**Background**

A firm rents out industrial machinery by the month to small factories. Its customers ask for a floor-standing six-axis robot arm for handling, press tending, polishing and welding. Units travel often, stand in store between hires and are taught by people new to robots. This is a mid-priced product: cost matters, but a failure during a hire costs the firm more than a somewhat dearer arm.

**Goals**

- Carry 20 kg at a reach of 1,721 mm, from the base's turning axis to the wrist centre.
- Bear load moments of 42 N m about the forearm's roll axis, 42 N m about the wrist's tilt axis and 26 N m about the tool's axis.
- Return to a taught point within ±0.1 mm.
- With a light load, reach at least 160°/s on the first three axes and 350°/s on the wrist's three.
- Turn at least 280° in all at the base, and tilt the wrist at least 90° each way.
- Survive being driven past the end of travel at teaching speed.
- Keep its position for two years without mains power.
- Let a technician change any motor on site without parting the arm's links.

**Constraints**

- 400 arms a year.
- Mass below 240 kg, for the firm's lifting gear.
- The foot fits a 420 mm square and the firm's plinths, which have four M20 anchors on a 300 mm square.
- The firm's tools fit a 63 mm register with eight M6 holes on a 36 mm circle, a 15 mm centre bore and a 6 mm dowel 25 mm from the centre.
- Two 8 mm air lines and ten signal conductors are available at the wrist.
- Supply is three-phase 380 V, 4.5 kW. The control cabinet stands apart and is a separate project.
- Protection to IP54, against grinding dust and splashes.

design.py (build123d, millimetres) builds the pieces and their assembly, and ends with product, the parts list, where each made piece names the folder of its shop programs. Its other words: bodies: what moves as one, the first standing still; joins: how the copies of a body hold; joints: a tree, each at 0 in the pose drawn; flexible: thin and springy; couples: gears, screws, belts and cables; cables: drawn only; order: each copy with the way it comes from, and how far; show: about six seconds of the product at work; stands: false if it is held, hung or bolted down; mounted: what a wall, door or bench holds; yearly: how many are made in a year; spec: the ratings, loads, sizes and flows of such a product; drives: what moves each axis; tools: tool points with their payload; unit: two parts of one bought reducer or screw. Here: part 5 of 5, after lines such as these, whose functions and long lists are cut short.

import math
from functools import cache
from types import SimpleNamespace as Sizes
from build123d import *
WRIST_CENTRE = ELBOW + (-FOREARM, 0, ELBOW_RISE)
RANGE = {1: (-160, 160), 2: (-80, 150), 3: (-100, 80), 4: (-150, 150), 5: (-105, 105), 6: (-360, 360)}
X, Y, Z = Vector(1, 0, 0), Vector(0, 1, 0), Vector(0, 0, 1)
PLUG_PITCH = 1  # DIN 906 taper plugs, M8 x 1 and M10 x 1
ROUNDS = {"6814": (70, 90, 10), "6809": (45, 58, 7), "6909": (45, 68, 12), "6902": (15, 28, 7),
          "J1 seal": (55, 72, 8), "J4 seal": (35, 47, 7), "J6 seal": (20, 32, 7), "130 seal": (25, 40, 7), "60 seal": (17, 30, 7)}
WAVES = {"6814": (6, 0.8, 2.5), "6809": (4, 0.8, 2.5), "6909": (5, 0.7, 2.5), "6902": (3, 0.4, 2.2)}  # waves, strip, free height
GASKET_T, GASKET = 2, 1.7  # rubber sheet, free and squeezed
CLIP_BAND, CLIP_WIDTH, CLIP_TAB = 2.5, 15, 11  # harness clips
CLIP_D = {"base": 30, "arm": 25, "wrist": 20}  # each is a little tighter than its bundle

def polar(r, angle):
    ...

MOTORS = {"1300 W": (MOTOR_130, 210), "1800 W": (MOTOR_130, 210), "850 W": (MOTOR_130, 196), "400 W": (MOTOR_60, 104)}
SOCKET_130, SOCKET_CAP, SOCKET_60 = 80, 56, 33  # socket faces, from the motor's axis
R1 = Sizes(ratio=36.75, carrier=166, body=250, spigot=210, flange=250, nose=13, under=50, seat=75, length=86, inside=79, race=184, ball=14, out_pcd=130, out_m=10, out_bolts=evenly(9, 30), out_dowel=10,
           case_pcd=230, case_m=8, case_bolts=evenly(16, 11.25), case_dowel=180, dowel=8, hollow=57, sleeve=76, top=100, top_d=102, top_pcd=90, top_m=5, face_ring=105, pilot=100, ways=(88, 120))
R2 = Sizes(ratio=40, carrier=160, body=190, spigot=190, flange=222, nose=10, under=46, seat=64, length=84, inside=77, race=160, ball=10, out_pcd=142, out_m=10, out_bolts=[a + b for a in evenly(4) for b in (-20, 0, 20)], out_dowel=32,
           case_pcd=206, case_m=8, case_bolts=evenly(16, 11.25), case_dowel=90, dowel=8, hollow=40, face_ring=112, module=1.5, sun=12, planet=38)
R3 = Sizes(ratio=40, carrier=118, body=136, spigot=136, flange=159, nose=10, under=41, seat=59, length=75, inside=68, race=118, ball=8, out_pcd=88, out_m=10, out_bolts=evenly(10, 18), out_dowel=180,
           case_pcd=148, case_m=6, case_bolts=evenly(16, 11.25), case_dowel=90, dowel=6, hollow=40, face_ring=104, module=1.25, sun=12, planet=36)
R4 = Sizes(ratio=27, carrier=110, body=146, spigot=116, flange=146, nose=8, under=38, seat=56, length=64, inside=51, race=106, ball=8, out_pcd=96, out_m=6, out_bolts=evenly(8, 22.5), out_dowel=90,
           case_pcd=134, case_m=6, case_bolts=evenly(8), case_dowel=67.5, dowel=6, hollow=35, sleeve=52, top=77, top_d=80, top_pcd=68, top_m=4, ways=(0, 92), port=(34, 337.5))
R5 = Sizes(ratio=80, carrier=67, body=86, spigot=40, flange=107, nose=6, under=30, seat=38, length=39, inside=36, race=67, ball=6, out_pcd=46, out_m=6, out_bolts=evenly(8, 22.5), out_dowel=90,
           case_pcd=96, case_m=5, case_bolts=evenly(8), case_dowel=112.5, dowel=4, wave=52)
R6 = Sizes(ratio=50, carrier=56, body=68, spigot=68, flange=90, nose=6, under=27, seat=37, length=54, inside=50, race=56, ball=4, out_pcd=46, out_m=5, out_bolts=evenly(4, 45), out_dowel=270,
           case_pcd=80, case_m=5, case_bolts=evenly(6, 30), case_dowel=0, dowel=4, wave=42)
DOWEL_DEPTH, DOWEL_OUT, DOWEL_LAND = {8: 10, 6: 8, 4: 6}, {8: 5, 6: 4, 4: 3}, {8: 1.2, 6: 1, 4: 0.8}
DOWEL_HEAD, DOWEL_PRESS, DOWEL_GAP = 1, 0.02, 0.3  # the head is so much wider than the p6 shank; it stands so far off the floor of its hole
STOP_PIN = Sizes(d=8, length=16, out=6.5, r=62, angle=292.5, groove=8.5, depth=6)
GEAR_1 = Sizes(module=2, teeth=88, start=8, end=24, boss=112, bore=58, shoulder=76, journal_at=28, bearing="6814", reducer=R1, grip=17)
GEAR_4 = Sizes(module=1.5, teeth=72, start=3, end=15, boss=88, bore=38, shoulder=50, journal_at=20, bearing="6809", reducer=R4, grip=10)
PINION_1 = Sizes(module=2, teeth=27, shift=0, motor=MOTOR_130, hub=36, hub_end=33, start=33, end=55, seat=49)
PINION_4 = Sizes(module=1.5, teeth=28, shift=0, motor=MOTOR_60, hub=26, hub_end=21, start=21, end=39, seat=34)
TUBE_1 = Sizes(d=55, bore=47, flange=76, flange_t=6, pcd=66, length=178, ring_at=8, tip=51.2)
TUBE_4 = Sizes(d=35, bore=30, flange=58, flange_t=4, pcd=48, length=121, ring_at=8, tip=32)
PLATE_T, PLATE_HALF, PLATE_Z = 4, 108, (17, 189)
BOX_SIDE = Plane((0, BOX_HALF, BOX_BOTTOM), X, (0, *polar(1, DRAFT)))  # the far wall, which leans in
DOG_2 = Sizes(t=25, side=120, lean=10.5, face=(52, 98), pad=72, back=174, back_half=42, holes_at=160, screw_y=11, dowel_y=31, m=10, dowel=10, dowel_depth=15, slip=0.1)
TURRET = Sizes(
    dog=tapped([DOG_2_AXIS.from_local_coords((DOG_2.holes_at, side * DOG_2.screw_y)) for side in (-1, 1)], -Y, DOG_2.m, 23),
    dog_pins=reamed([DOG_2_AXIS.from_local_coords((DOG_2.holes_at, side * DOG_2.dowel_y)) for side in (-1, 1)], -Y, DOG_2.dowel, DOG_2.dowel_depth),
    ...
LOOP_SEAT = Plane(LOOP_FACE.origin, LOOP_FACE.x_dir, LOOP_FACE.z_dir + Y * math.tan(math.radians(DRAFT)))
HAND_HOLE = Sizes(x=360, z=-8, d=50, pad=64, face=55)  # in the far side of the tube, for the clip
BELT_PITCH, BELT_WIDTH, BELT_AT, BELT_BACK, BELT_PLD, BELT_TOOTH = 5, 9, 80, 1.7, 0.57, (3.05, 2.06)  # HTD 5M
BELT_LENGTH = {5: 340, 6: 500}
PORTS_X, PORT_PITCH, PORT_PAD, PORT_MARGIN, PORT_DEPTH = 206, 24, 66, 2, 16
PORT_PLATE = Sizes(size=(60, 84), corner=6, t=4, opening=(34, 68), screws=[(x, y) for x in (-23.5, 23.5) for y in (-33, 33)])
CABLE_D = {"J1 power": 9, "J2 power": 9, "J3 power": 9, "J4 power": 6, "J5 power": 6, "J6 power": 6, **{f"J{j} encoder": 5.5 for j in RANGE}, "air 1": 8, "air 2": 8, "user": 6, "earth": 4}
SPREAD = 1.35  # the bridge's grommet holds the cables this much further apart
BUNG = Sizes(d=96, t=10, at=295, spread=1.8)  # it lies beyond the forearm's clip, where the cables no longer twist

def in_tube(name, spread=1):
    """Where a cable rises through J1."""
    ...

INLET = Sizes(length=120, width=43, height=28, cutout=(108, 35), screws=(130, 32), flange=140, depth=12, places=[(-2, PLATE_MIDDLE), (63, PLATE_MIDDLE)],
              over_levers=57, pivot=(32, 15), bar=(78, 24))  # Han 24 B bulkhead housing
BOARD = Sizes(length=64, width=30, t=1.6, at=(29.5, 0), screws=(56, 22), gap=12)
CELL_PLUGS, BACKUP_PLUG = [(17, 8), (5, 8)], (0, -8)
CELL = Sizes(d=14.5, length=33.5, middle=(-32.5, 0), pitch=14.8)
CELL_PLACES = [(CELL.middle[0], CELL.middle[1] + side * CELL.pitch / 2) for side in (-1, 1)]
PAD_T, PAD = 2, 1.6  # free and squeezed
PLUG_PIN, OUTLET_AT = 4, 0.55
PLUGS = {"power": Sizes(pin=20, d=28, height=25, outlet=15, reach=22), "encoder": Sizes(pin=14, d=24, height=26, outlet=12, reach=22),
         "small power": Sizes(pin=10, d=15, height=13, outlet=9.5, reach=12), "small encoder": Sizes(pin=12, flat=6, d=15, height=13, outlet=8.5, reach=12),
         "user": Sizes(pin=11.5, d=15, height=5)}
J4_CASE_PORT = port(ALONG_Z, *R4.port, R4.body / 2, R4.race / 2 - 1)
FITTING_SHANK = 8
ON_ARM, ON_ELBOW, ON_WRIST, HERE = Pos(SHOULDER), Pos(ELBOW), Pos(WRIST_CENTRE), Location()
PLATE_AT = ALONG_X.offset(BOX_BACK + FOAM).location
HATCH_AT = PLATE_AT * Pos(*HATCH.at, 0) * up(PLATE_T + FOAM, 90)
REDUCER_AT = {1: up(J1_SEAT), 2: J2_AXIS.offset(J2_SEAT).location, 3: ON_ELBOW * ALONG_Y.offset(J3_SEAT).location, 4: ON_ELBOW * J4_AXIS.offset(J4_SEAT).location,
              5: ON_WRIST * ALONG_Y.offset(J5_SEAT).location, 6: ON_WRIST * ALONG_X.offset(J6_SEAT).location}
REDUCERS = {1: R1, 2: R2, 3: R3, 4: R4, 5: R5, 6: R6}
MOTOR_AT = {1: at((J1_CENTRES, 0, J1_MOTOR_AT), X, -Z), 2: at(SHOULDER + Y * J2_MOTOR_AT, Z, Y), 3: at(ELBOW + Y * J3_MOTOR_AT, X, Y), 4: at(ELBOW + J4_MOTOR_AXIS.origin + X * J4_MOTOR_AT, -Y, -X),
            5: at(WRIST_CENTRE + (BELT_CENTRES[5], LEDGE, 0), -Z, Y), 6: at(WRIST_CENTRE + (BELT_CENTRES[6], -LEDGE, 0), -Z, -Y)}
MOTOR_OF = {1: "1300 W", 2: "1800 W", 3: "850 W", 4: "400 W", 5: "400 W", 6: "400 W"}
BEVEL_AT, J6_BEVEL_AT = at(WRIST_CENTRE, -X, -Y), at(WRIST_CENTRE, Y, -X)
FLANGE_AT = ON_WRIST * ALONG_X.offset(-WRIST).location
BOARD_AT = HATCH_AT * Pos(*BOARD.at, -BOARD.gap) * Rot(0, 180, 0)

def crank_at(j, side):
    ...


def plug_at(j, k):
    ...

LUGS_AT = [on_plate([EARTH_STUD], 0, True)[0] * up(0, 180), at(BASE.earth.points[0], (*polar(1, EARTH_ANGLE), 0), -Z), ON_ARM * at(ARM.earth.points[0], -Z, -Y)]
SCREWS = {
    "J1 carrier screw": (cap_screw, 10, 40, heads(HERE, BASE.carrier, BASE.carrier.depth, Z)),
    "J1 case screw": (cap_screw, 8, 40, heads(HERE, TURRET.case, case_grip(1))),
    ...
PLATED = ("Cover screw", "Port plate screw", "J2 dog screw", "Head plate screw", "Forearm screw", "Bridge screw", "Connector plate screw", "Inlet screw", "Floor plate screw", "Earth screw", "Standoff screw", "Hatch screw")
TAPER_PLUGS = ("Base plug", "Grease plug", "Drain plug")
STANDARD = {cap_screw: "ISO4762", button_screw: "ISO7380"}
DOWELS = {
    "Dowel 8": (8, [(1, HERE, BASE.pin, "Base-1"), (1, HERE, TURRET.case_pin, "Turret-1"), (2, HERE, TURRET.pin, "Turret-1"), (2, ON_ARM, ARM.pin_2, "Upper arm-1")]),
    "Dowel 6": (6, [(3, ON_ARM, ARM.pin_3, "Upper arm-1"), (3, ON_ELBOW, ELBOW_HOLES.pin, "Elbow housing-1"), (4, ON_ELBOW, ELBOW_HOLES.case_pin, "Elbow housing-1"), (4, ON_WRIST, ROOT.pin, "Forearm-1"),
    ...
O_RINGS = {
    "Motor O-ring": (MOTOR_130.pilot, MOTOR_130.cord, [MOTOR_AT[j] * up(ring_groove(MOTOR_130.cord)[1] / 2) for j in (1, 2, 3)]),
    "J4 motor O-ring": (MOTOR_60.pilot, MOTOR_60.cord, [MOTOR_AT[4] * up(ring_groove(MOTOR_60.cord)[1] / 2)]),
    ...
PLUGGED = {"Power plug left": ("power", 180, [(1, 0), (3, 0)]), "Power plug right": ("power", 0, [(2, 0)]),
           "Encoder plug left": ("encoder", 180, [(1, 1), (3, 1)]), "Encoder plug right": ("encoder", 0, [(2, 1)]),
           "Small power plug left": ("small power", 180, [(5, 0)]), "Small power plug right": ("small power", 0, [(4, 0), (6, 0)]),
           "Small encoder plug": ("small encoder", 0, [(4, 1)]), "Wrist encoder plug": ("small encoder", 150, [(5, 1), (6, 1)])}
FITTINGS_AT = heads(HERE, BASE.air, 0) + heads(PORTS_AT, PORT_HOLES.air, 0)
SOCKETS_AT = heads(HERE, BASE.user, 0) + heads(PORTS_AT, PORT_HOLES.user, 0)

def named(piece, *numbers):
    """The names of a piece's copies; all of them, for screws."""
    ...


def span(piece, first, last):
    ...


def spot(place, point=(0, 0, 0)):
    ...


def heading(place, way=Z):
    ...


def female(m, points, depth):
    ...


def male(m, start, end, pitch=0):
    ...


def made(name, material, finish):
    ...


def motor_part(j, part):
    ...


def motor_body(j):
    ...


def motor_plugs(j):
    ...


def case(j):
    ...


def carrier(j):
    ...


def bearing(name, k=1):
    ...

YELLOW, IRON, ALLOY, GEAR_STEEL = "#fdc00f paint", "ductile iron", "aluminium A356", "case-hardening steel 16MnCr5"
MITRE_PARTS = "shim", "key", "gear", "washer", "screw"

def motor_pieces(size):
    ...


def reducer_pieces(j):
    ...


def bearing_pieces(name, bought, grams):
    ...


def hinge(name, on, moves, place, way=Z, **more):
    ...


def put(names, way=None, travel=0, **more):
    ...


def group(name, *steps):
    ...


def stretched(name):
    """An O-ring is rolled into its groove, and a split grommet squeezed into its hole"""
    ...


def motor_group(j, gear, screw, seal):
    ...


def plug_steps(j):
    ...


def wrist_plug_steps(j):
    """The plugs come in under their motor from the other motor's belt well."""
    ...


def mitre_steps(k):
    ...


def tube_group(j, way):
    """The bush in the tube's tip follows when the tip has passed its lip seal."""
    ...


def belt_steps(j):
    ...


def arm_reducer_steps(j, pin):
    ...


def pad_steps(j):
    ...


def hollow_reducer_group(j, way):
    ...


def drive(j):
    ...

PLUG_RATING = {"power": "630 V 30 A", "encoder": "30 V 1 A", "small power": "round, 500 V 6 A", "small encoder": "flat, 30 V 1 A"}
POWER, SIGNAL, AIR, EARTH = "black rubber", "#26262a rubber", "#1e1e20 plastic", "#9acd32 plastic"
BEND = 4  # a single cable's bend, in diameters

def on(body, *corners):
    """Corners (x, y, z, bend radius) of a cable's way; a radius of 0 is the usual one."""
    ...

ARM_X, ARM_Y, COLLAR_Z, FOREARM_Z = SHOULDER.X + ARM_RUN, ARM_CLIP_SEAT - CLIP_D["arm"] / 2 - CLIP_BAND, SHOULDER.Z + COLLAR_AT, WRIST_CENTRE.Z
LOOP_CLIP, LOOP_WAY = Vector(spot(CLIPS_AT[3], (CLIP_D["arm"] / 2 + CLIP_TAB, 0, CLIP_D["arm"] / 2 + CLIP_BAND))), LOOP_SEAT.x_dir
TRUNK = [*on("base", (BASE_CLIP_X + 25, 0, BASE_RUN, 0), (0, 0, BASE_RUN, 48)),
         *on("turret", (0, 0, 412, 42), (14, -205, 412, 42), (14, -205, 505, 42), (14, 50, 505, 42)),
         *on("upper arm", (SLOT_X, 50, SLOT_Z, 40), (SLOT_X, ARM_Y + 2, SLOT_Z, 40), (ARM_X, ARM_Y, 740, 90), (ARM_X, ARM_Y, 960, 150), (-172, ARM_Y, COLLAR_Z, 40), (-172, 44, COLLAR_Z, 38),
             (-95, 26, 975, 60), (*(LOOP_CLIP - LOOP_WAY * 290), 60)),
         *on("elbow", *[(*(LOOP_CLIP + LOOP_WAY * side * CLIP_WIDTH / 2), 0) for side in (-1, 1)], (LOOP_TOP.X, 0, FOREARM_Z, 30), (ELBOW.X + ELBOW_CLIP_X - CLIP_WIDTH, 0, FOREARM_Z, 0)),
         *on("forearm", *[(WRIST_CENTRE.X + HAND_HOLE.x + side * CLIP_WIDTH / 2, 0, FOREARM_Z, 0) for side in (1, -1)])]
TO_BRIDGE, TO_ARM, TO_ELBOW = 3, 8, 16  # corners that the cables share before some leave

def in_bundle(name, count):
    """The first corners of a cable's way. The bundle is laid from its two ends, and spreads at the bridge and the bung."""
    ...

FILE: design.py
def over_bridge(name, z, bend=0):
    return on("turret", (*in_tube(name, SPREAD), z, bend))


def in_fork(*places, z=-SOCKET_60 - PLUGS["small power"].height * OUTLET_AT):
    """Corners (x, y) under the wrist motors."""
    return on("forearm", *[(WRIST_CENTRE.X + x, y, FOREARM_Z + z, 0) for x, y in places])


def cable(d, finish, corners):
    """Rounds the corners; each bend gives its start, middle and end."""
    points = [point for _, point, _ in corners]
    ways = [(b - a).normalized() for a, b in zip(points, points[1:])]
    through = [(corners[0][0], points[0], ways[0])]
    for (body, point, bend), before, after in zip(corners[1:], ways, ways[1:]):
        bend, half = bend or BEND * d, math.radians(before.get_angle(after)) / 2
        if half < 0.005:
            through.append((body, point, after))
            continue
        reach, middle = bend * math.tan(half), point + (after - before).normalized() * bend * (1 / math.cos(half) - 1)
        through += [(body, point - before * reach, before), *[(body, middle, (before + after).normalized())] * (half > 0.3), (body, point + after * reach, after)]
    through.append((corners[-1][0], points[-1], ways[-1]))
    return {"d": d, "finish": finish, "through": [[body, [round(v, 2) for v in point], [round(v, 3) for v in way]] for body, point, way in through]}


def lead(body, place, point, way, length, bend=0):
    """A cable's end at a terminal, and the corner in front of it."""
    end = Vector(spot(place, point))
    return [(body, end, 0), (body, end + Vector(heading(place, way)) * length, bend)]


def from_inlet(k, rise, aside=0, length=24):
    return lead("base", PLATE_AT, (INLET.places[k][0] + aside, INLET.places[k][1] + rise, PLATE_T - INLET.depth), -Z, length)


def to_motor(j, k, body, length, bend=0):
    kind, outlet = next((kind, outlet) for kind, outlet, sockets in PLUGGED.values() if (j, k) in sockets)
    way = Vector(polar(1, outlet))
    return lead(body, plug_at(j, k), way * PLUGS[kind].reach + Z * PLUGS[kind].height * OUTLET_AT, way, length, bend)[::-1]


PORT_RUN = 38  # the height at which the tool's lines lie over the wrist motors


def through_line(name, finish, inlet_at, outlet_at, out, turn_at, back, z=PORT_RUN):
    """An air tube or the user's cable, from the base's far wall to the port plate. It runs past the plate at y = out, and turns back to y = back: this loop lets the plate lift by 100."""
    d = CABLE_D[name]
    depth = FITTING_SHANK + (PLUGS["user"].height if name == "user" else -2)
    start, end = (lead(body, place, (0, 0, -depth), -Z, length, 3 * d) for body, place, length in (("base", inlet_at, 98 - depth), ("forearm", outlet_at, PORT_PAD + GASKET + PORT_PLATE.t - depth - PORT_RUN)))
    loop = [(body, point, 3 * d) for body, point, _ in in_fork((226, out), z=PORT_RUN) + in_fork((turn_at, out), (turn_at, back), z=z)]
    return cable(d, finish, start + in_bundle(name, len(TRUNK)) + loop + end[::-1])


def off_elbow_clip(j, k, rise, bend):
    """A J3 or J4 lead, from the loop's clip over to its plug, whose outlet points up."""
    start = in_bundle(f"J{j} {('power', 'encoder')[k]}", TO_ELBOW)[-1][1]
    over = start + LOOP_WAY * rise
    return on("elbow", (*over, bend)) + to_motor(j, k, "elbow", over.Z - to_motor(j, k, "elbow", 0)[0][1].Z, bend)


def motor_line(j, k, contact, count, rest):
    """A motor's power (k = 0) or encoder (k = 1) cable: from its contacts in the inlet, along count corners of the bundle, then on its own."""
    name = f"J{j} {('power', 'encoder')[k]}"
    return cable(CABLE_D[name], (POWER, SIGNAL)[k], from_inlet(k, *contact) + in_bundle(name, count) + rest)


def earth_end(k, body, length, out=1):
    return lead(body, LUGS_AT[k], (16, 0, 0.5), (out, 0, 1), length)


def cell_lead(k, pole):
    y, z = CELL_PLACES[k]
    start = lead("base", HATCH_AT, (y + CELL.length / 2, z + (2 * k - 1) * (3.8 + 1.6 * pole), -PAD - CELL.d / 2), X, 6)
    end = lead("base", BOARD_AT, (CELL_PLUGS[k][0] + 2.5 * pole, CELL_PLUGS[k][1], BOARD.t + 7), Z, 12 + 4 * k)
    return cable(1.3, ("red plastic", "black plastic")[pole], start + on("base", (*(start[1][1] - X * (22 + 4 * k - 3 * pole)), 0)) + end[::-1])


# Rails. All but the last come from the control cabinet, which is left out:
#   motors    six amplifiers on 3 x 380 V, each with its fuse, 4.5 kW in all; Power inlet-1 (500 V, 16 A a contact; two contacts a phase for J1 and J2)
#   brakes    24 V, 4 A, one switched output for each axis; Power inlet-1
#   encoders  5 V, 1.2 A, and one RS-485 pair for each axis; Signal inlet-1
#   user      24 V, 2 A on ten cores of 0.2 mm2, User socket-1 to User socket-2; air, 6 bar, two 8 mm tubes
#   backup    3.6 V, 0.12 mA for three years, from the two cells through the battery board's diodes and fusible resistor, spliced into the six encoder cables at Signal inlet-1
# Each motor has a power cable (U, V, W, earth and two brake cores) and an encoder cable (three shielded pairs: 5 V, data, backup):
#   J1        amplifier 1; 6.6 A, limited to 12.5 A, on 1.5 mm2; brake output 1, 0.85 A; encoder input 1
#   J2        amplifier 2; 9.2 A, limited to 12.3 A, on 1.5 mm2; brake output 2, 0.85 A; encoder input 2
#   J3        amplifier 3; 4.3 A, limited to 6.4 A, on 1.5 mm2; brake output 3, 0.85 A; encoder input 3
#   J4 to J6  amplifiers 4 to 6; 1.4 A, limited to 4.2 A on J4, 2.3 A on J5 and 2 A on J6, on 0.5 mm2; brake outputs 4 to 6, 0.4 A; encoder inputs 4 to 6
# The windings' thermistors report through the encoders. The stop buttons are on the cabinet and its pendant: two safety relays
# there cut the amplifiers and the 24 V, and the springs apply all six brakes. The arm has no fan.
CABLES = [
    motor_line(1, 0, (-21, 2), 2, over_bridge("J1 power", 388, 28) + on("turret", (22, 84, 410, 28), (150, 84, 433, 40)) + to_motor(1, 0, "turret", 62, 28)),
    motor_line(1, 1, (-16, 10), 2, over_bridge("J1 encoder", 400) + on("turret", (25, 76, 450, 0), (110, 76, 530, 0)) + to_motor(1, 1, "turret", 54)),
    motor_line(2, 0, (-45, -8), 2, over_bridge("J2 power", 382, 28) + on("turret", (-45, -88, 400, 28)) + to_motor(2, 0, "turret", 80, 30)),
    motor_line(2, 1, (18, -10), 2, over_bridge("J2 encoder", 376) + on("turret", (-70, -130, 392, 0)) + to_motor(2, 1, "turret", 52)),
    motor_line(3, 0, (-35, -1), TO_ELBOW, off_elbow_clip(3, 0, 30, 28)),
    motor_line(3, 1, (16, 0), TO_ELBOW, off_elbow_clip(3, 1, 20, 18)),
    motor_line(4, 0, (-44, 6), TO_ELBOW, off_elbow_clip(4, 0, 52, 20)),
    motor_line(4, 1, (-36, 0), TO_ELBOW, off_elbow_clip(4, 1, 60, 18)),
    motor_line(5, 0, (-36, 9), len(TRUNK), in_fork((222, -14)) + to_motor(5, 0, "forearm", 20)),
    motor_line(5, 1, (-32, 10), len(TRUNK), in_fork((222, -24)) + to_motor(5, 1, "forearm", 14)),
    motor_line(6, 0, (-26, 11), len(TRUNK), to_motor(6, 0, "forearm", 12)),
    motor_line(6, 1, (-14, 0), len(TRUNK), in_fork((222, 0), (166, 0)) + to_motor(6, 1, "forearm", 24)),
    through_line("air 1", AIR, FITTINGS_AT[0], FITTINGS_AT[2], 41, 100, -PORT_PITCH),
    through_line("air 2", AIR, FITTINGS_AT[1], FITTINGS_AT[3], -36, 124, PORT_PITCH, PORT_RUN + 11),
    through_line("user", SIGNAL, *SOCKETS_AT, 33, 112, -4),
    *[cell_lead(k, pole) for k in (0, 1) for pole in (0, 1)],
    # the backup lead, with a loop that lets the hatch come out
    cable(4, SIGNAL, lead("base", BOARD_AT, (*BACKUP_PLUG, BOARD.t + 7), Z, 70) + on("base", (185, -10, 112, 0), (190, 63, 143, 0)) + from_inlet(1, 40, 0, 40)[::-1]),
    # earth, from the power inlet to its plate, to the base and to the upper arm; each motor's earth core bonds the link that carries it
    cable(4, EARTH, earth_end(0, "base", 45, 0.3) + from_inlet(0, 22, 0, 35)[::-1]),
    cable(4, EARTH, earth_end(1, "base", 24) + on("base", (170, -45, 98, 0)) + from_inlet(0, 8, -8, 45)[::-1]),
    cable(CABLE_D["earth"], EARTH, from_inlet(0, -50, 9) + in_bundle("earth", TO_ARM) + earth_end(2, "upper arm", 26)[::-1]),
]


product = {
    "name": "Six-axis industrial robot arm, 20 kg, 1721 mm",
    "yearly": 400,
    "pieces": {
        **made("Base", IRON, YELLOW), **made("Turret", IRON, YELLOW), **made("Upper arm", IRON, YELLOW),
        **made("Elbow housing", ALLOY, YELLOW), **made("Forearm", ALLOY, YELLOW), **made("Wrist head", ALLOY, YELLOW), **made("Wrist cover", ALLOY, YELLOW),
        **made("Head plate", "aluminium 6061-T6", YELLOW), **made("Tool flange", "steel C45", "chrome"),
        **made("J4 adaptor", "aluminium 7075-T6", "aluminium"), **made("Harness bracket", "mild steel S235", "zinc steel"),
        **made("J2 stop dog", "structural steel S355", YELLOW), **made("Stop pad", "rubber NBR", "black rubber"),  # 90 Shore A
        **made("Port plate", "mild steel S235", YELLOW), **made("Port gasket", "rubber NBR", "black rubber"),
        **made("J1 centre gear", GEAR_STEEL, "steel"), **made("J4 centre gear", GEAR_STEEL, "steel"), **made("J1 pinion", GEAR_STEEL, "steel"),

        **made("J2 input gear", GEAR_STEEL, "steel"), **made("J3 input gear", GEAR_STEEL, "steel"), **made("J4 pinion", GEAR_STEEL, "steel"),
        **made("J1 cable tube", "steel C45", "blackened steel"), **made("J4 cable tube", "steel C45", "blackened steel"),
        **made("Bevel housing", "steel C45", "blackened steel"), **made("Bevel shaft", "alloy steel 42CrMo4", "blackened steel"), **made("Bearing spacer", "steel C45", "blackened steel"),
        **made("Support ring", "aluminium 6061-T6", "aluminium"), **made("Motor pulley", "aluminium 7075-T6", "aluminium"), **made("Driven pulley", "aluminium 7075-T6", "aluminium"),
        **made("Pulley washer", "steel DC01", "zinc steel"), **made("Motor plate", "mild steel S235", "zinc steel"), **made("Floor plate", "steel DC01", "zinc steel"),
        **made("Connector plate", "mild steel S235", YELLOW), **made("Cable bridge", "steel DC01", YELLOW), **made("Battery strap", "steel DC01", "black paint"),
        **made("Battery hatch", "mild steel S235", YELLOW), **made("Battery pad", "rubber NBR", "black rubber"),
        **made("Cover gasket", "rubber NBR", "#d9a20c rubber"),  # black sheet whose edge takes the arm's last coat
        **made("Connector gasket", "foam", "black rubber"), **made("Hatch gasket", "foam", "black rubber"),
        **made("Forearm bung", "foam", "black rubber"),
        **made("Battery board", "FR4", "green plastic"),
        **{name: piece for size in MOTORS for name, piece in motor_pieces(size).items()},
        **{name: piece for j in REDUCERS for name, piece in reducer_pieces(j).items()},
        **bearing_pieces("J1 gear bearing", "ball bearing 6814 C3, 70 x 90 x 10", (50, 85)), **bearing_pieces("J4 gear bearing", "ball bearing 6809 C3, 45 x 58 x 7", (15, 25)),
        **bearing_pieces("J5 bearing", "ball bearing 6909-2RS C3, 45 x 68 x 12", (45, 85)), **bearing_pieces("Shaft bearing", "ball bearing 6902-2RS C3, 15 x 28 x 7", (6, 11)),
        **{f"J{j} wave washer": {"bought": "wave washer for a {} bearing seat, {} waves, {} thick, {} high when free".format(ROUNDS[name][1], *WAVES[name]), "material": "spring steel", "finish": "blackened steel", "grams": grams, "flexible": True}
           for j, name, grams in ((1, "6814", 5.4), (4, "6809", 2.4), (5, "6909", 3), (6, "6902", 0.4))},
        "J1 lip seal": {"bought": "shaft seal DIN 3760 55 x 72 x 8", "material": "rubber NBR", "finish": "black rubber", "grams": 20},
        "J4 lip seal": {"bought": "shaft seal DIN 3760 35 x 47 x 7", "material": "rubber NBR", "finish": "black rubber", "grams": 9},
        "J6 lip seal": {"bought": "shaft seal DIN 3760 20 x 32 x 7", "material": "rubber FKM", "finish": "black rubber", "grams": 5},
        "Mitre gear": {"bought": "Zerol mitre gear, module 1.5, 25 teeth, bore 12 with keyway, hardened and ground; a pair is one right-hand and one left-hand", "material": "steel", "finish": "steel", "grams": 90},
        "Mitre key": {"bought": "parallel key DIN 6885 A 4 x 4 x 12", "material": "steel", "finish": "steel", "grams": 1.4},
        "Mitre shim": {"bought": "shim ring DIN 988 12 x 18 x 0.5, picked to set the backlash", "material": "steel", "finish": "steel", "grams": 0.6},
        "Mitre washer": {"bought": "shaft end washer 4.5 x 16 x 2", "material": "steel", "finish": "blackened steel", "grams": 3},
        **{f"J{j} tube bush": {"bought": f"bell-mouthed end bush for a tube of {t.bore} bore", "material": "PA6", "finish": "black plastic", "grams": grams} for j, t, grams in ((1, TUBE_1, 5), (4, TUBE_4, 3))},
        "Hand hole cap": {"bought": f"blanking plug for a {HAND_HOLE.d} mm hole", "material": "rubber EPDM", "finish": "black rubber", "grams": 11},
        **{f"J{j} belt": {"bought": f"toothed belt HTD {length}-5M-{BELT_WIDTH}", "material": "rubber CR", "finish": "black rubber", "grams": length // 30} for j, length in BELT_LENGTH.items()},
        "Shaft key": {"bought": "parallel key DIN 6885 A 5 x 5 x 12", "material": "steel", "finish": "steel", "grams": 2},
        "Encoder cell": {"bought": "lithium primary cell ER14335 3.6 V 1650 mAh, insulated by a shrink sleeve, with lead and plug", "finish": "blue plastic", "grams": 13},
        "Standoff": {"bought": "hexagon spacer M3 x 12", "material": "brass", "finish": "brass", "grams": 2, "threads": female(3, [Z * 0], BOARD.gap)},
        **{f"{name} inlet": {"bought": f"heavy-duty connector size 24 B, 46 pins and earth, 500 V 16 A, coded {code}, in bulkhead housing with gasket and two levers", "finish": "grey paint", "grams": 320}
           for name, code in (("Power", "A"), ("Signal", "B"))},
        "Air fitting": {"bought": "bulkhead push-in fitting for 8 mm tube, M14 x 1", "material": "brass", "finish": "nickel", "grams": 18, "threads": male(14, 0, -FITTING_SHANK)},
        "User socket": {"bought": "circular feed-through connector size 16, 10 pins, 24 V 2 A", "material": "brass", "finish": "nickel", "grams": 15, "threads": male(16, 0, -FITTING_SHANK)},
        "User plug": {"bought": "keyed straight plug, 10 pins, 24 V 2 A", "finish": "#1e1e20 plastic", "grams": 4},
        "Earth lug": {"bought": "ring terminal M6, 4 mm2", "material": "copper", "finish": "tin", "grams": 1},
        "Bridge grommet": {"bought": "split multi-cable grommet for a 56 mm hole in 3 mm sheet, pierced for 16 cables", "material": "rubber CR", "finish": "black rubber", "grams": 35},
        "Tube boot": {"bought": "rubber hose 62 x 68, 52 long", "material": "rubber CR", "finish": "black rubber", "grams": 42},
        **{f"{place.title()} clip": {"bought": f"rubber-lined clip DIN 3016 {d} x {CLIP_WIDTH}", "material": "steel", "finish": "zinc steel", "grams": 5 + d // 2} for place, d in CLIP_D.items()},
        "J3 carrier washer": {"bought": "ISO7089 M10"}, "Forearm washer": {"bought": "ISO7089 M6"}, "J5 carrier washer": {"bought": "ISO7089 M6"},
        **{name: {"bought": f"hardened dowel pin ISO 8734 {d} m6 x {length}, 60 HRC", "material": "bearing steel 100Cr6", "finish": "steel", "grams": round(d * d * length / 163)}
           for name, d, length in (("J4 stop pin", STOP_PIN.d, STOP_PIN.length), ("J2 dog dowel", DOG_2.dowel, 2 * DOG_2.dowel_depth))},
        "Motor plate washer": {"bought": "ISO7089 M5"}, "Gasket stop": {"bought": "ISO7089 M5"}, "Earth nut": {"bought": "ISO4032 M6"},
        **{name: {"bought": f"keyed angle plug, {kind}, outlet at {outlet} degrees, {PLUG_RATING[kind]}", "finish": "#1e1e20 plastic", "grams": {"power": 90, "encoder": 50}.get(kind, 10)}
           for name, (kind, outlet, _) in PLUGGED.items()},
        **{name: {"bought": f"{STANDARD[shape]} M{m}x{length}", "finish": "zinc steel" if name in PLATED else "blackened steel"} for name, (shape, m, length, _) in SCREWS.items() if name not in TAPER_PLUGS},
        **{name: {"bought": f"taper plug DIN 906 M{SCREWS[name][1]} x 1", "material": "steel", "finish": "zinc steel", "grams": SCREWS[name][1] - 6, "threads": male(SCREWS[name][1], 0, -8, PLUG_PITCH)} for name in TAPER_PLUGS},
        **{name: {"bought": f"diamond locating pin with shoulder, shank {d} p6, head {d + DOWEL_HEAD} h6 x {DOWEL_OUT[d]}, hardened", "material": "steel", "finish": "steel", "grams": round(d ** 3 / 95, 1)} for name, (d, _) in DOWELS.items()},
        **{name: {"bought": f"ORING {inside}x{cord}", "material": "rubber NBR"} for name, (inside, cord, _) in O_RINGS.items()},
    },
    "bodies": {
        "base": ["Base-1"],
        "turret": ["Turret-1", *case(1), *carrier(2), *motor_body(1), *motor_body(2), *motor_plugs(1), *motor_plugs(2), "Cable bridge-1", "Bridge grommet-1", "Tube boot-1", "J1 lip seal-1", "J1 gear bearing outer ring-1",
                   "J1 spigot O-ring-1", "J2 face O-ring-1", *named("Motor O-ring", 1, 2), *named("J1 case screw"), *named("J2 carrier screw"), *named("Bridge screw"),
                   *span("Motor screw", 1, 8), *named("Grease plug", 1, 2), "Drain plug-2", *named("Dowel 8", 2, 3), "J1 wave washer-1", *span("Stop pad", 1, 4),
                   "J2 stop dog-1", *named("J2 dog screw"), *named("J2 dog dowel", 1, 2)],
        "upper arm": ["Upper arm-1", *case(2), *case(3), "J2 spigot O-ring-1", "J3 spigot O-ring-1", *named("J2 case screw"), *named("J3 case screw"), *span("Grease plug", 3, 6), "Dowel 8-4", "Dowel 6-1",
                      *named("Arm clip", 1, 2), *named("Clip screw", 2, 3), "Earth lug-3", "Earth screw-3"],
        "elbow": ["Elbow housing-1", *carrier(3), *case(4), *motor_body(3), *motor_body(4), *motor_plugs(3), *motor_plugs(4), "J4 lip seal-1", "J4 gear bearing outer ring-1", "J3 face O-ring-1",
                  "J4 spigot O-ring-1", "Motor O-ring-3", "J4 motor O-ring-1", *named("J3 carrier screw"), *named("J4 case screw"), *named("J4 motor screw"), *span("Motor screw", 9, 12),
                  *named("Grease plug", 7, 9, 11, 12), *named("Dowel 6", 2, 3), "Arm clip-3", "Wrist clip-1", *named("Clip screw", 4, 5), *span("J3 carrier washer", 1, 10), *named("Stop pad", 5, 6),
                  "J4 stop pin-1", "J4 wave washer-1"],
        "forearm": ["Forearm-1", *carrier(4), *case(5), *motor_body(5), *motor_body(6), *motor_plugs(5), *motor_plugs(6), "J4 cable tube-1", "J4 tube O-ring-1", "J4 adaptor-1", "Support ring-1",
                    "J5 bearing outer ring-1", "J5 belt-1", "J6 belt-1", *named("Wrist cover", 1, 2), *named("Cover gasket", 1, 2), *named("Motor plate", 1, 2), *span("Motor plate washer", 1, 8),
                    *named("Air fitting", 3, 4), "User socket-2", *named("J4 carrier screw"), *named("J4 tube screw"), *named("Cheek screw"), *named("Wrist motor screw"),
                    *named("Motor plate screw"), *named("Cover screw"), *named("Dowel 6", 4, 5), "Dowel 4-1", "Forearm bung-1", *named("Forearm screw"), *span("Forearm washer", 1, 8),
                    *named("J4 tube bush", 1, 2), "J5 wave washer-1", "Wrist clip-2", "Clip screw-6", "Hand hole cap-1", "Port plate-1", "Port gasket-1", *named("Port plate screw"), "User plug-2"],
        "wrist": ["Wrist head-1", "Head plate-1", *carrier(5), *case(6), "Bevel housing-1", "J5 bearing inner ring-1", *named("Shaft bearing outer ring", 1, 2), *named("J5 carrier screw"),
                  *named("Bevel housing screw"), *named("Head plate screw"), *named("J6 case screw"), *named("Grease plug", 8, 10), *named("Dowel 4", 2, 3), *span("J5 carrier washer", 1, 8),
                  "J6 lip seal-1", "J6 wave washer-1"],
        "flange": ["Tool flange-1", *carrier(6), *named("Flange screw"), "Dowel 4-4"],
        **{f"J{j} input": [f"J{j} input sleeve-1", f"J{j} centre gear-1", f"J{j} gear bearing inner ring-1", *named(f"J{j} gear screw")] for j in (1, 4)},
        **{f"J{j} rotor": [motor_part(j, "rotor"), f"J{j} pinion-1", f"J{j} pinion screw-1"] for j in (1, 4)},
        **{f"J{j} rotor": [motor_part(j, "rotor"), f"J{j} input gear-1", f"Input gear screw-{j - 1}"] for j in (2, 3)},
        **{f"J{j} crank {k}": [f"J{j} crank-{k}"] for j in (2, 3) for k in (1, 2)},
        **{f"J{j} rotor": [motor_part(j, "rotor"), f"Motor pulley-{j - 4}", f"Pulley washer-{j - 4}", f"Pulley screw-{j - 4}"] for j in (5, 6)},
        "J5 input": ["J5 wave generator-1", "Driven pulley-1", "Pulley washer-3", "Pulley screw-3"],
        "J6 shaft": ["Bevel shaft-1", "Shaft key-1", "Bearing spacer-1", *[f"Mitre {part}-1" for part in MITRE_PARTS], *named("Shaft bearing inner ring", 1, 2), "Driven pulley-2", "Pulley washer-4", "Pulley screw-4"],
        "J6 input": ["J6 wave generator-1", *[f"Mitre {part}-2" for part in MITRE_PARTS]],
    },
    "joins": [
        # Diamond pins (p6 in H7), round pins (m6) and inner rings (k5) are shut in by floors and shoulders; the lip seals are drawn at the size of their holes
        *[[f"{name}-{k + 1}", piece, "press"] for name, (_, holes) in DOWELS.items() for k, (*_, piece) in enumerate(holes)], ["J4 stop pin-1", "J4 reducer case-1", "press"],
        *[[bearing(name, k)[0], journal, "press"] for name, k, journal in (("J1 gear bearing", 1, "J1 centre gear-1"), ("J4 gear bearing", 1, "J4 centre gear-1"), ("J5 bearing", 1, "Bevel housing-1"),
                                                                          ("Shaft bearing", 1, "Bevel shaft-1"), ("Shaft bearing", 2, "Bevel shaft-1"))],
        ["J1 lip seal-1", "Turret-1", "press"], ["J4 lip seal-1", "Elbow housing-1", "press"], ["J6 lip seal-1", "Bevel housing-1", "press"],
        *[[pin, "Turret-1", "press"] for pin in named("J2 dog dowel", 1, 2)],
        *[[f"Stop pad-{2 * j - k}", seat, "glue"] for j, seat in ((1, "Turret-1"), (2, "J2 stop dog-1"), (3, "Elbow housing-1")) for k in (1, 0)],
        *[[bush, f"J{j} cable tube-1", "glue"] for j in (1, 4) for bush in named(f"J{j} tube bush", 1, 2)],
        # Each plug is pushed on and then locked by its own ring or screws
        *[[plug, motor_part(j, part), "press"] for j in MOTOR_OF for plug, part in zip(motor_plugs(j), ("stator" if j < 4 else "brake", "encoder"))],
        *[[f"User plug-{k}", f"User socket-{k}", "press"] for k in (1, 2)],
        ["Battery pad-1", "Battery strap-1", "glue"], ["Battery pad-2", "Battery hatch-1", "glue"],
        ["Bridge grommet-1", "Cable bridge-1", "press"], ["Forearm bung-1", "Forearm-1", "press"], ["Hand hole cap-1", "Forearm-1", "press"],
    ],
    # The controller limits the ranges, with safety-rated monitoring. Just beyond them J1 to J5 have stops, which bear the drives' peak torque
    # and take a run at teaching speed. The zero marks are labels, and left off.
    "joints": [
        hinge("J1", "base", "turret", REDUCER_AT[1], range=list(RANGE[1])),
        hinge("J2", "turret", "upper arm", REDUCER_AT[2], -Z, range=list(RANGE[2])),
        hinge("J3", "upper arm", "elbow", REDUCER_AT[3], -Z, range=list(RANGE[3])),
        hinge("J4", "elbow", "forearm", REDUCER_AT[4], range=list(RANGE[4])),
        hinge("J5", "forearm", "wrist", REDUCER_AT[5], -Z, range=list(RANGE[5])),
        hinge("J6", "wrist", "flange", REDUCER_AT[6], range=list(RANGE[6])),
        *[hinge(f"J{j} rotor", on, f"J{j} rotor", MOTOR_AT[j]) for j, on in zip(MOTOR_OF, ("turret", "turret", "elbow", "elbow", "forearm", "forearm"))],
        *[hinge(f"J{j} input", on, f"J{j} input", REDUCER_AT[j]) for j, on in ((1, "turret"), (4, "elbow"), (5, "forearm"), (6, "wrist"))],
        *[hinge(f"J{j} crank {k}", on, f"J{j} crank {k}", crank_at(j, side)) for j, on in ((2, "turret"), (3, "elbow")) for k, side in ((1, 1), (2, -1))],
        hinge("J6 shaft", "wrist", "J6 shaft", BEVEL_AT),
    ],
    "couples": [
        {"follows": "J1 input", "drive": "J1", "ratio": R1.ratio, "between": ["J1 input sleeve-1", "J1 reducer carrier-1"], "unit": True},
        {"follows": "J4 input", "drive": "J4", "ratio": -R4.ratio, "between": ["J4 input sleeve-1", "J4 reducer carrier-1"], "unit": True},
        *[{"follows": f"J{j} rotor", "drive": f"J{j} input", "ratio": g.teeth / p.teeth, "between": [f"J{j} pinion-1", f"J{j} centre gear-1"]} for j, g, p in ((1, GEAR_1, PINION_1), (4, GEAR_4, PINION_4))],
        *[couple for j, r, way in ((2, R2, -1), (3, R3, 1)) for couple in (
            {"follows": f"J{j} crank 1", "drive": f"J{j}", "ratio": way * r.ratio, "between": [f"J{j} crank-1", f"J{j} reducer case-1"], "unit": True},
            {"follows": f"J{j} rotor", "drive": f"J{j} crank 1", "ratio": -r.planet / r.sun, "between": [f"J{j} input gear-1", f"J{j} crank-1"]},
            {"follows": f"J{j} crank 2", "drive": f"J{j} rotor", "ratio": -r.sun / r.planet, "between": [f"J{j} crank-2", f"J{j} input gear-1"]})],
        {"follows": "J5 input", "drive": "J5", "ratio": R5.ratio, "between": ["J5 wave generator-1", "J5 reducer carrier-1"], "unit": True},
        {"follows": "J5 rotor", "drive": "J5 input", "between": ["Motor pulley-1", "Driven pulley-1"], "belt": "J5 belt-1"},
        {"follows": "J6 input", "drive": "J6", "ratio": -R6.ratio, "between": ["J6 wave generator-1", "J6 reducer carrier-1"], "unit": True},
        {"follows": "J6 shaft", "drive": "J6 input", "ratio": 1, "between": ["Mitre gear-1", "Mitre gear-2"]},
        {"follows": "J6 rotor", "drive": "J6 shaft", "between": ["Motor pulley-2", "Driven pulley-2"], "belt": "J6 belt-1"},
    ],
    "drives": [drive(j) for j in MOTOR_OF],
    "tools": [{"on": "Tool flange-1", "at": spot(FLANGE_AT), "payload_kg": 20}],
    "cables": CABLES,
    # The floor plate and the wrist head's flanges get liquid gasket, and the gear rooms grease
    "order": [
        put("Base-1"), put("Dowel 8-1", Z, 100), put(named("Base plug"), Z, 100), put("Drain plug-1", Y, 80), put("Earth lug-2", -Z, 130), put("Earth screw-2", -Z, 140),
        put(named("Air fitting", 1, 2) + ["User socket-1"], BOX_SIDE.z_dir, 100),
        hollow_reducer_group(1, Z),
        group("turret", put("Turret-1"), put("J1 lip seal-1", -Z, 150), put("J1 wave washer-1", -Z, 150), put("Dowel 8-2", -Z, 70), put("@reducer 1", -Z, 150), put(named("J1 case screw"), -Z, 90),
              put("Dowel 8-3", Y, 80), *pad_steps(1), put("Drain plug-2", -TURRET.grease_2.way, 60), put(named("J2 dog dowel", 1, 2), Y, 30),
              group("dog", put("J2 stop dog-1"), *pad_steps(2)), put("@dog", Y, 40), put(named("J2 dog screw"), Y, 60)),
        put("@turret", Z, 100), put(named("J1 carrier screw"), -Z, 180),
        tube_group(1, Z), put("@J1 tube", -Z, 320), put(named("J1 tube screw"), -Z, 150), put("J1 tube bush-1", path=[[0, 0, 30], [0, -200, 0]]),
        group("upper arm", put("Upper arm-1"), *arm_reducer_steps(2, "Dowel 8-4"), *arm_reducer_steps(3, "Dowel 6-1"), put(span("Grease plug", 3, 6), Y, 30)),
        put("@upper arm", Y, 150), put(named("J2 carrier screw"), -Y, 300), put(named("Grease plug", 1, 2), Z, 330),
        group("bridge", put("Cable bridge-1"), put("Tube boot-1", -Z, 60)), put("@bridge", path=[[0, 0, 12], [0, -220, 0]]), put(named("Bridge screw"), Z, 330),
        motor_group(2, "J2 input gear-1", "Input gear screw-1", "Motor O-ring-2"), put("@motor 2", -Y, 330), put(span("Motor screw", 5, 8), -Y, 300),
        motor_group(1, "J1 pinion-1", "J1 pinion screw-1", "Motor O-ring-1"), put("@motor 1", Z, 400), put(span("Motor screw", 1, 4), Z, 300),
        hollow_reducer_group(4, X), tube_group(4, X), group("adaptor", put("J4 adaptor-1"), put("Dowel 6-5", X, 30)),
        motor_group(4, "J4 pinion-1", "J4 pinion screw-1", "J4 motor O-ring-1"),
        group("elbow", put("Elbow housing-1"), put("J4 lip seal-1", -X, 80), put("J4 wave washer-1", -X, 80), put("Dowel 6-3", -X, 30), put("@reducer 4", -X, 80), put(named("J4 case screw"), -X, 90),
              put("@J4 tube", -X, 140), put(named("J4 tube screw"), -X, 30), put("J4 tube bush-1", X, 220), put("J4 stop pin-1", -X, 30), put("@adaptor", -X, 30), put(named("J4 carrier screw"), -X, 30),
              put("@motor 4", X, 240), put(named("J4 motor screw"), X, 220), put("Dowel 6-2", Y, 80), *pad_steps(3),
              put("Grease plug-7", -Y, 30), put("Grease plug-9", X, 30), put("Grease plug-11", heading(REDUCER_AT[4], -J4_CASE_PORT.way), 90), put("Grease plug-12", Y, 30)),
        put("@elbow", -Y, 400), put(span("J3 carrier washer", 1, 10), -Y, 240), put(named("J3 carrier screw"), -Y, 240),
        motor_group(3, "J3 input gear-1", "Input gear screw-2", "Motor O-ring-3"), put("@motor 3", -Y, 300), put(span("Motor screw", 9, 12), -Y, 300),
        group("head", put("Wrist head-1"), put("Dowel 4-2", Y, 40), put("Grease plug-8", X, 30), put("Grease plug-10", Z, 30)),
        group("J6 reducer", put("Head plate-1"), put("Dowel 4-3", -X, 30), put(case(6) + carrier(6) + ["J6 wave generator-1"], -X, 100), put(named("J6 case screw"), -X, 60), *mitre_steps(2)),
        group("bevel shaft", put("Bevel shaft-1"), put(bearing("Shaft bearing", 1), -Y, 70), put("Bearing spacer-1", -Y, 70), put("Bevel housing-1", -Y, 70), put("J6 wave washer-1", -Y, 40),
              put(bearing("Shaft bearing", 2), -Y, 40), put("J6 lip seal-1", Y, 40), put("Shaft key-1", -X, 50), *mitre_steps(1)),
        group("support", put("Support ring-1"), put("J5 wave washer-1", Y, 30)),
        group("forearm", put("Forearm-1"), put("Forearm bung-1", turn={"at": spot(ON_WRIST, X * (BUNG.at + BUNG.t / 2)), "axis": list(Y), "angle": 90}, path=[[-140, 0, 0], [0, 160, 0]]),
              put("Dowel 6-4", X, 30), put("Dowel 4-1", Y, 40), put("@head", -X, 160),
              put(case(5) + carrier(5) + ["J5 wave generator-1"], Y, 70), put(span("Cheek screw", 1, 8), Y, 50), put(span("J5 carrier washer", 1, 8), -Y, 140), put(named("J5 carrier screw"), -Y, 140),
              put("@J6 reducer", -X, 90), put(named("Head plate screw"), -X, 70), put("@bevel shaft", -Y, 90), put(named("Bevel housing screw"), -Y, 70), put(bearing("J5 bearing"), -Y, 60),
              put("@support", -Y, 60), put(span("Cheek screw", 9, 16), -Y, 50), *belt_steps(5), *belt_steps(6)),
        put("@forearm", -X, 40), *[put(span(name, k, k + 3), path=[[-130, 0, 0], [0, 0, way * 100]]) for name in ("Forearm washer", "Forearm screw") for k, way in ((1, 1), (5, -1))],
        group("flange", put("Tool flange-1"), put("Dowel 4-4", X, 30)), put("@flange", -X, 30), put(named("Flange screw"), -X, 40),
        # The harness hangs on the connector plate. It is drawn through the finished arm, and then clamped from the base outward; its plugs are fitted last.
        group("connector plate", put("Connector plate-1"), put("Earth lug-1", -X, 30), put("Earth screw-1", -X, 30), put("Earth nut-1", X, 30),
              put(["Power inlet-1", "Signal inlet-1"], X, 30), put(named("Inlet screw"), X, 50), put("Harness bracket-1", -X, 30), put(named("Bracket screw"), -X, 120), put("Base clip-1", Z, 140), put("Clip screw-1", Z, 140)),
        put("User plug-1", path=[list(BOX_SIDE.z_dir * -40), [90, 0, 0]]), put("Connector gasket-1", X, 30), put(span("Gasket stop", 1, 8), X, 30), put("@connector plate", X, 130), put(named("Connector plate screw"), X, 60),
        stretched("Bridge grommet-1"), put("Earth lug-3", -Y, 200), put("Earth screw-3", -Y, 200),
        put(named("Arm clip", 1, 2), path=[[0, -12, 0], [31, 0, 0], [0, -200, 0]]), put(named("Clip screw", 2, 3), -Y, 200), put("Arm clip-3", LOOP_SEAT.z_dir, 40), put("Clip screw-4", LOOP_SEAT.z_dir, 40),
        put("Wrist clip-1", X, 130), put("Clip screw-5", -Y, 140), put("Wrist clip-2", Y, 100), put("Clip screw-6", Y, 100), put("Hand hole cap-1", Y, 30),
        # The tool's lines are drawn up through the fork's roof and joined to their plate, and then their slack is pushed back in.
        group("ports", put("Port plate-1"), put(named("Air fitting", 3, 4) + ["User socket-2"], Z, 30), put("User plug-2", -Z, 20)),
        put("Port gasket-1", Z, 30), put("@ports", Z, 40), put(named("Port plate screw"), Z, 30),
        *[plug_steps(j) for j in (1, 2, 3, 4)], *wrist_plug_steps(5), *wrist_plug_steps(6),
        *[step for k, way in ((1, Y), (2, -Y)) for step in (put(f"Cover gasket-{k}", way, 30), put(f"Wrist cover-{k}", way, 30), put(span("Cover screw", 6 * k - 5, 6 * k), way, 40))],
        group("hatch", put("Battery hatch-1"), put(span("Standoff", 1, 4), -X, 30), put(named("Standoff screw"), X, 30), put("Battery board-1", -X, 30), put(named("Board screw"), -X, 30),
              put("Battery pad-2", -X, 30), put(named("Encoder cell", 1, 2), -X, 30), group("strap", put("Battery strap-1"), put("Battery pad-1", X, 30)), put("@strap", -X, 30), put(named("Strap screw"), -X, 40)),
        put("Hatch gasket-1", X, 40), put(span("Gasket stop", 9, 12), X, 40), put("@hatch", X, 60), put(named("Hatch screw"), X, 40),
        put("Floor plate-1", -Z, 20), put(named("Floor plate screw"), -Z, 30),
    ],
    "show": [
        {"move": {"J1": -50, "J2": 40, "J3": 10, "J5": 40}, "seconds": 1.3},
        {"move": {"J2": 55, "J3": 5, "J5": 30, "J6": 90}, "seconds": 0.6},
        {"move": {"J2": 10, "J3": -10, "J5": 90}, "seconds": 0.8},
        {"move": {"J1": 115, "J2": 30, "J3": -30, "J4": 90, "J5": -60, "J6": -180}, "seconds": 1.8},
        {"move": {"J1": 0, "J2": 0, "J3": 0, "J4": 0, "J5": 0, "J6": 0}, "seconds": 1.5},
    ],
    "stands": False, "mounted": ["Base-1"],
    "spec": {"grams": 210000, "volts": 380, "watts": 4500, "ip": 54,
             "loads": [{"on": "Tool flange-1", "newtons": 200, "way": [0, 0, -1], "at": spot(FLANGE_AT)}, *[{"joint": f"J{j}", "newton_metres": moment} for j, moment in ((4, 42), (5, 42), (6, 26))]]},
}
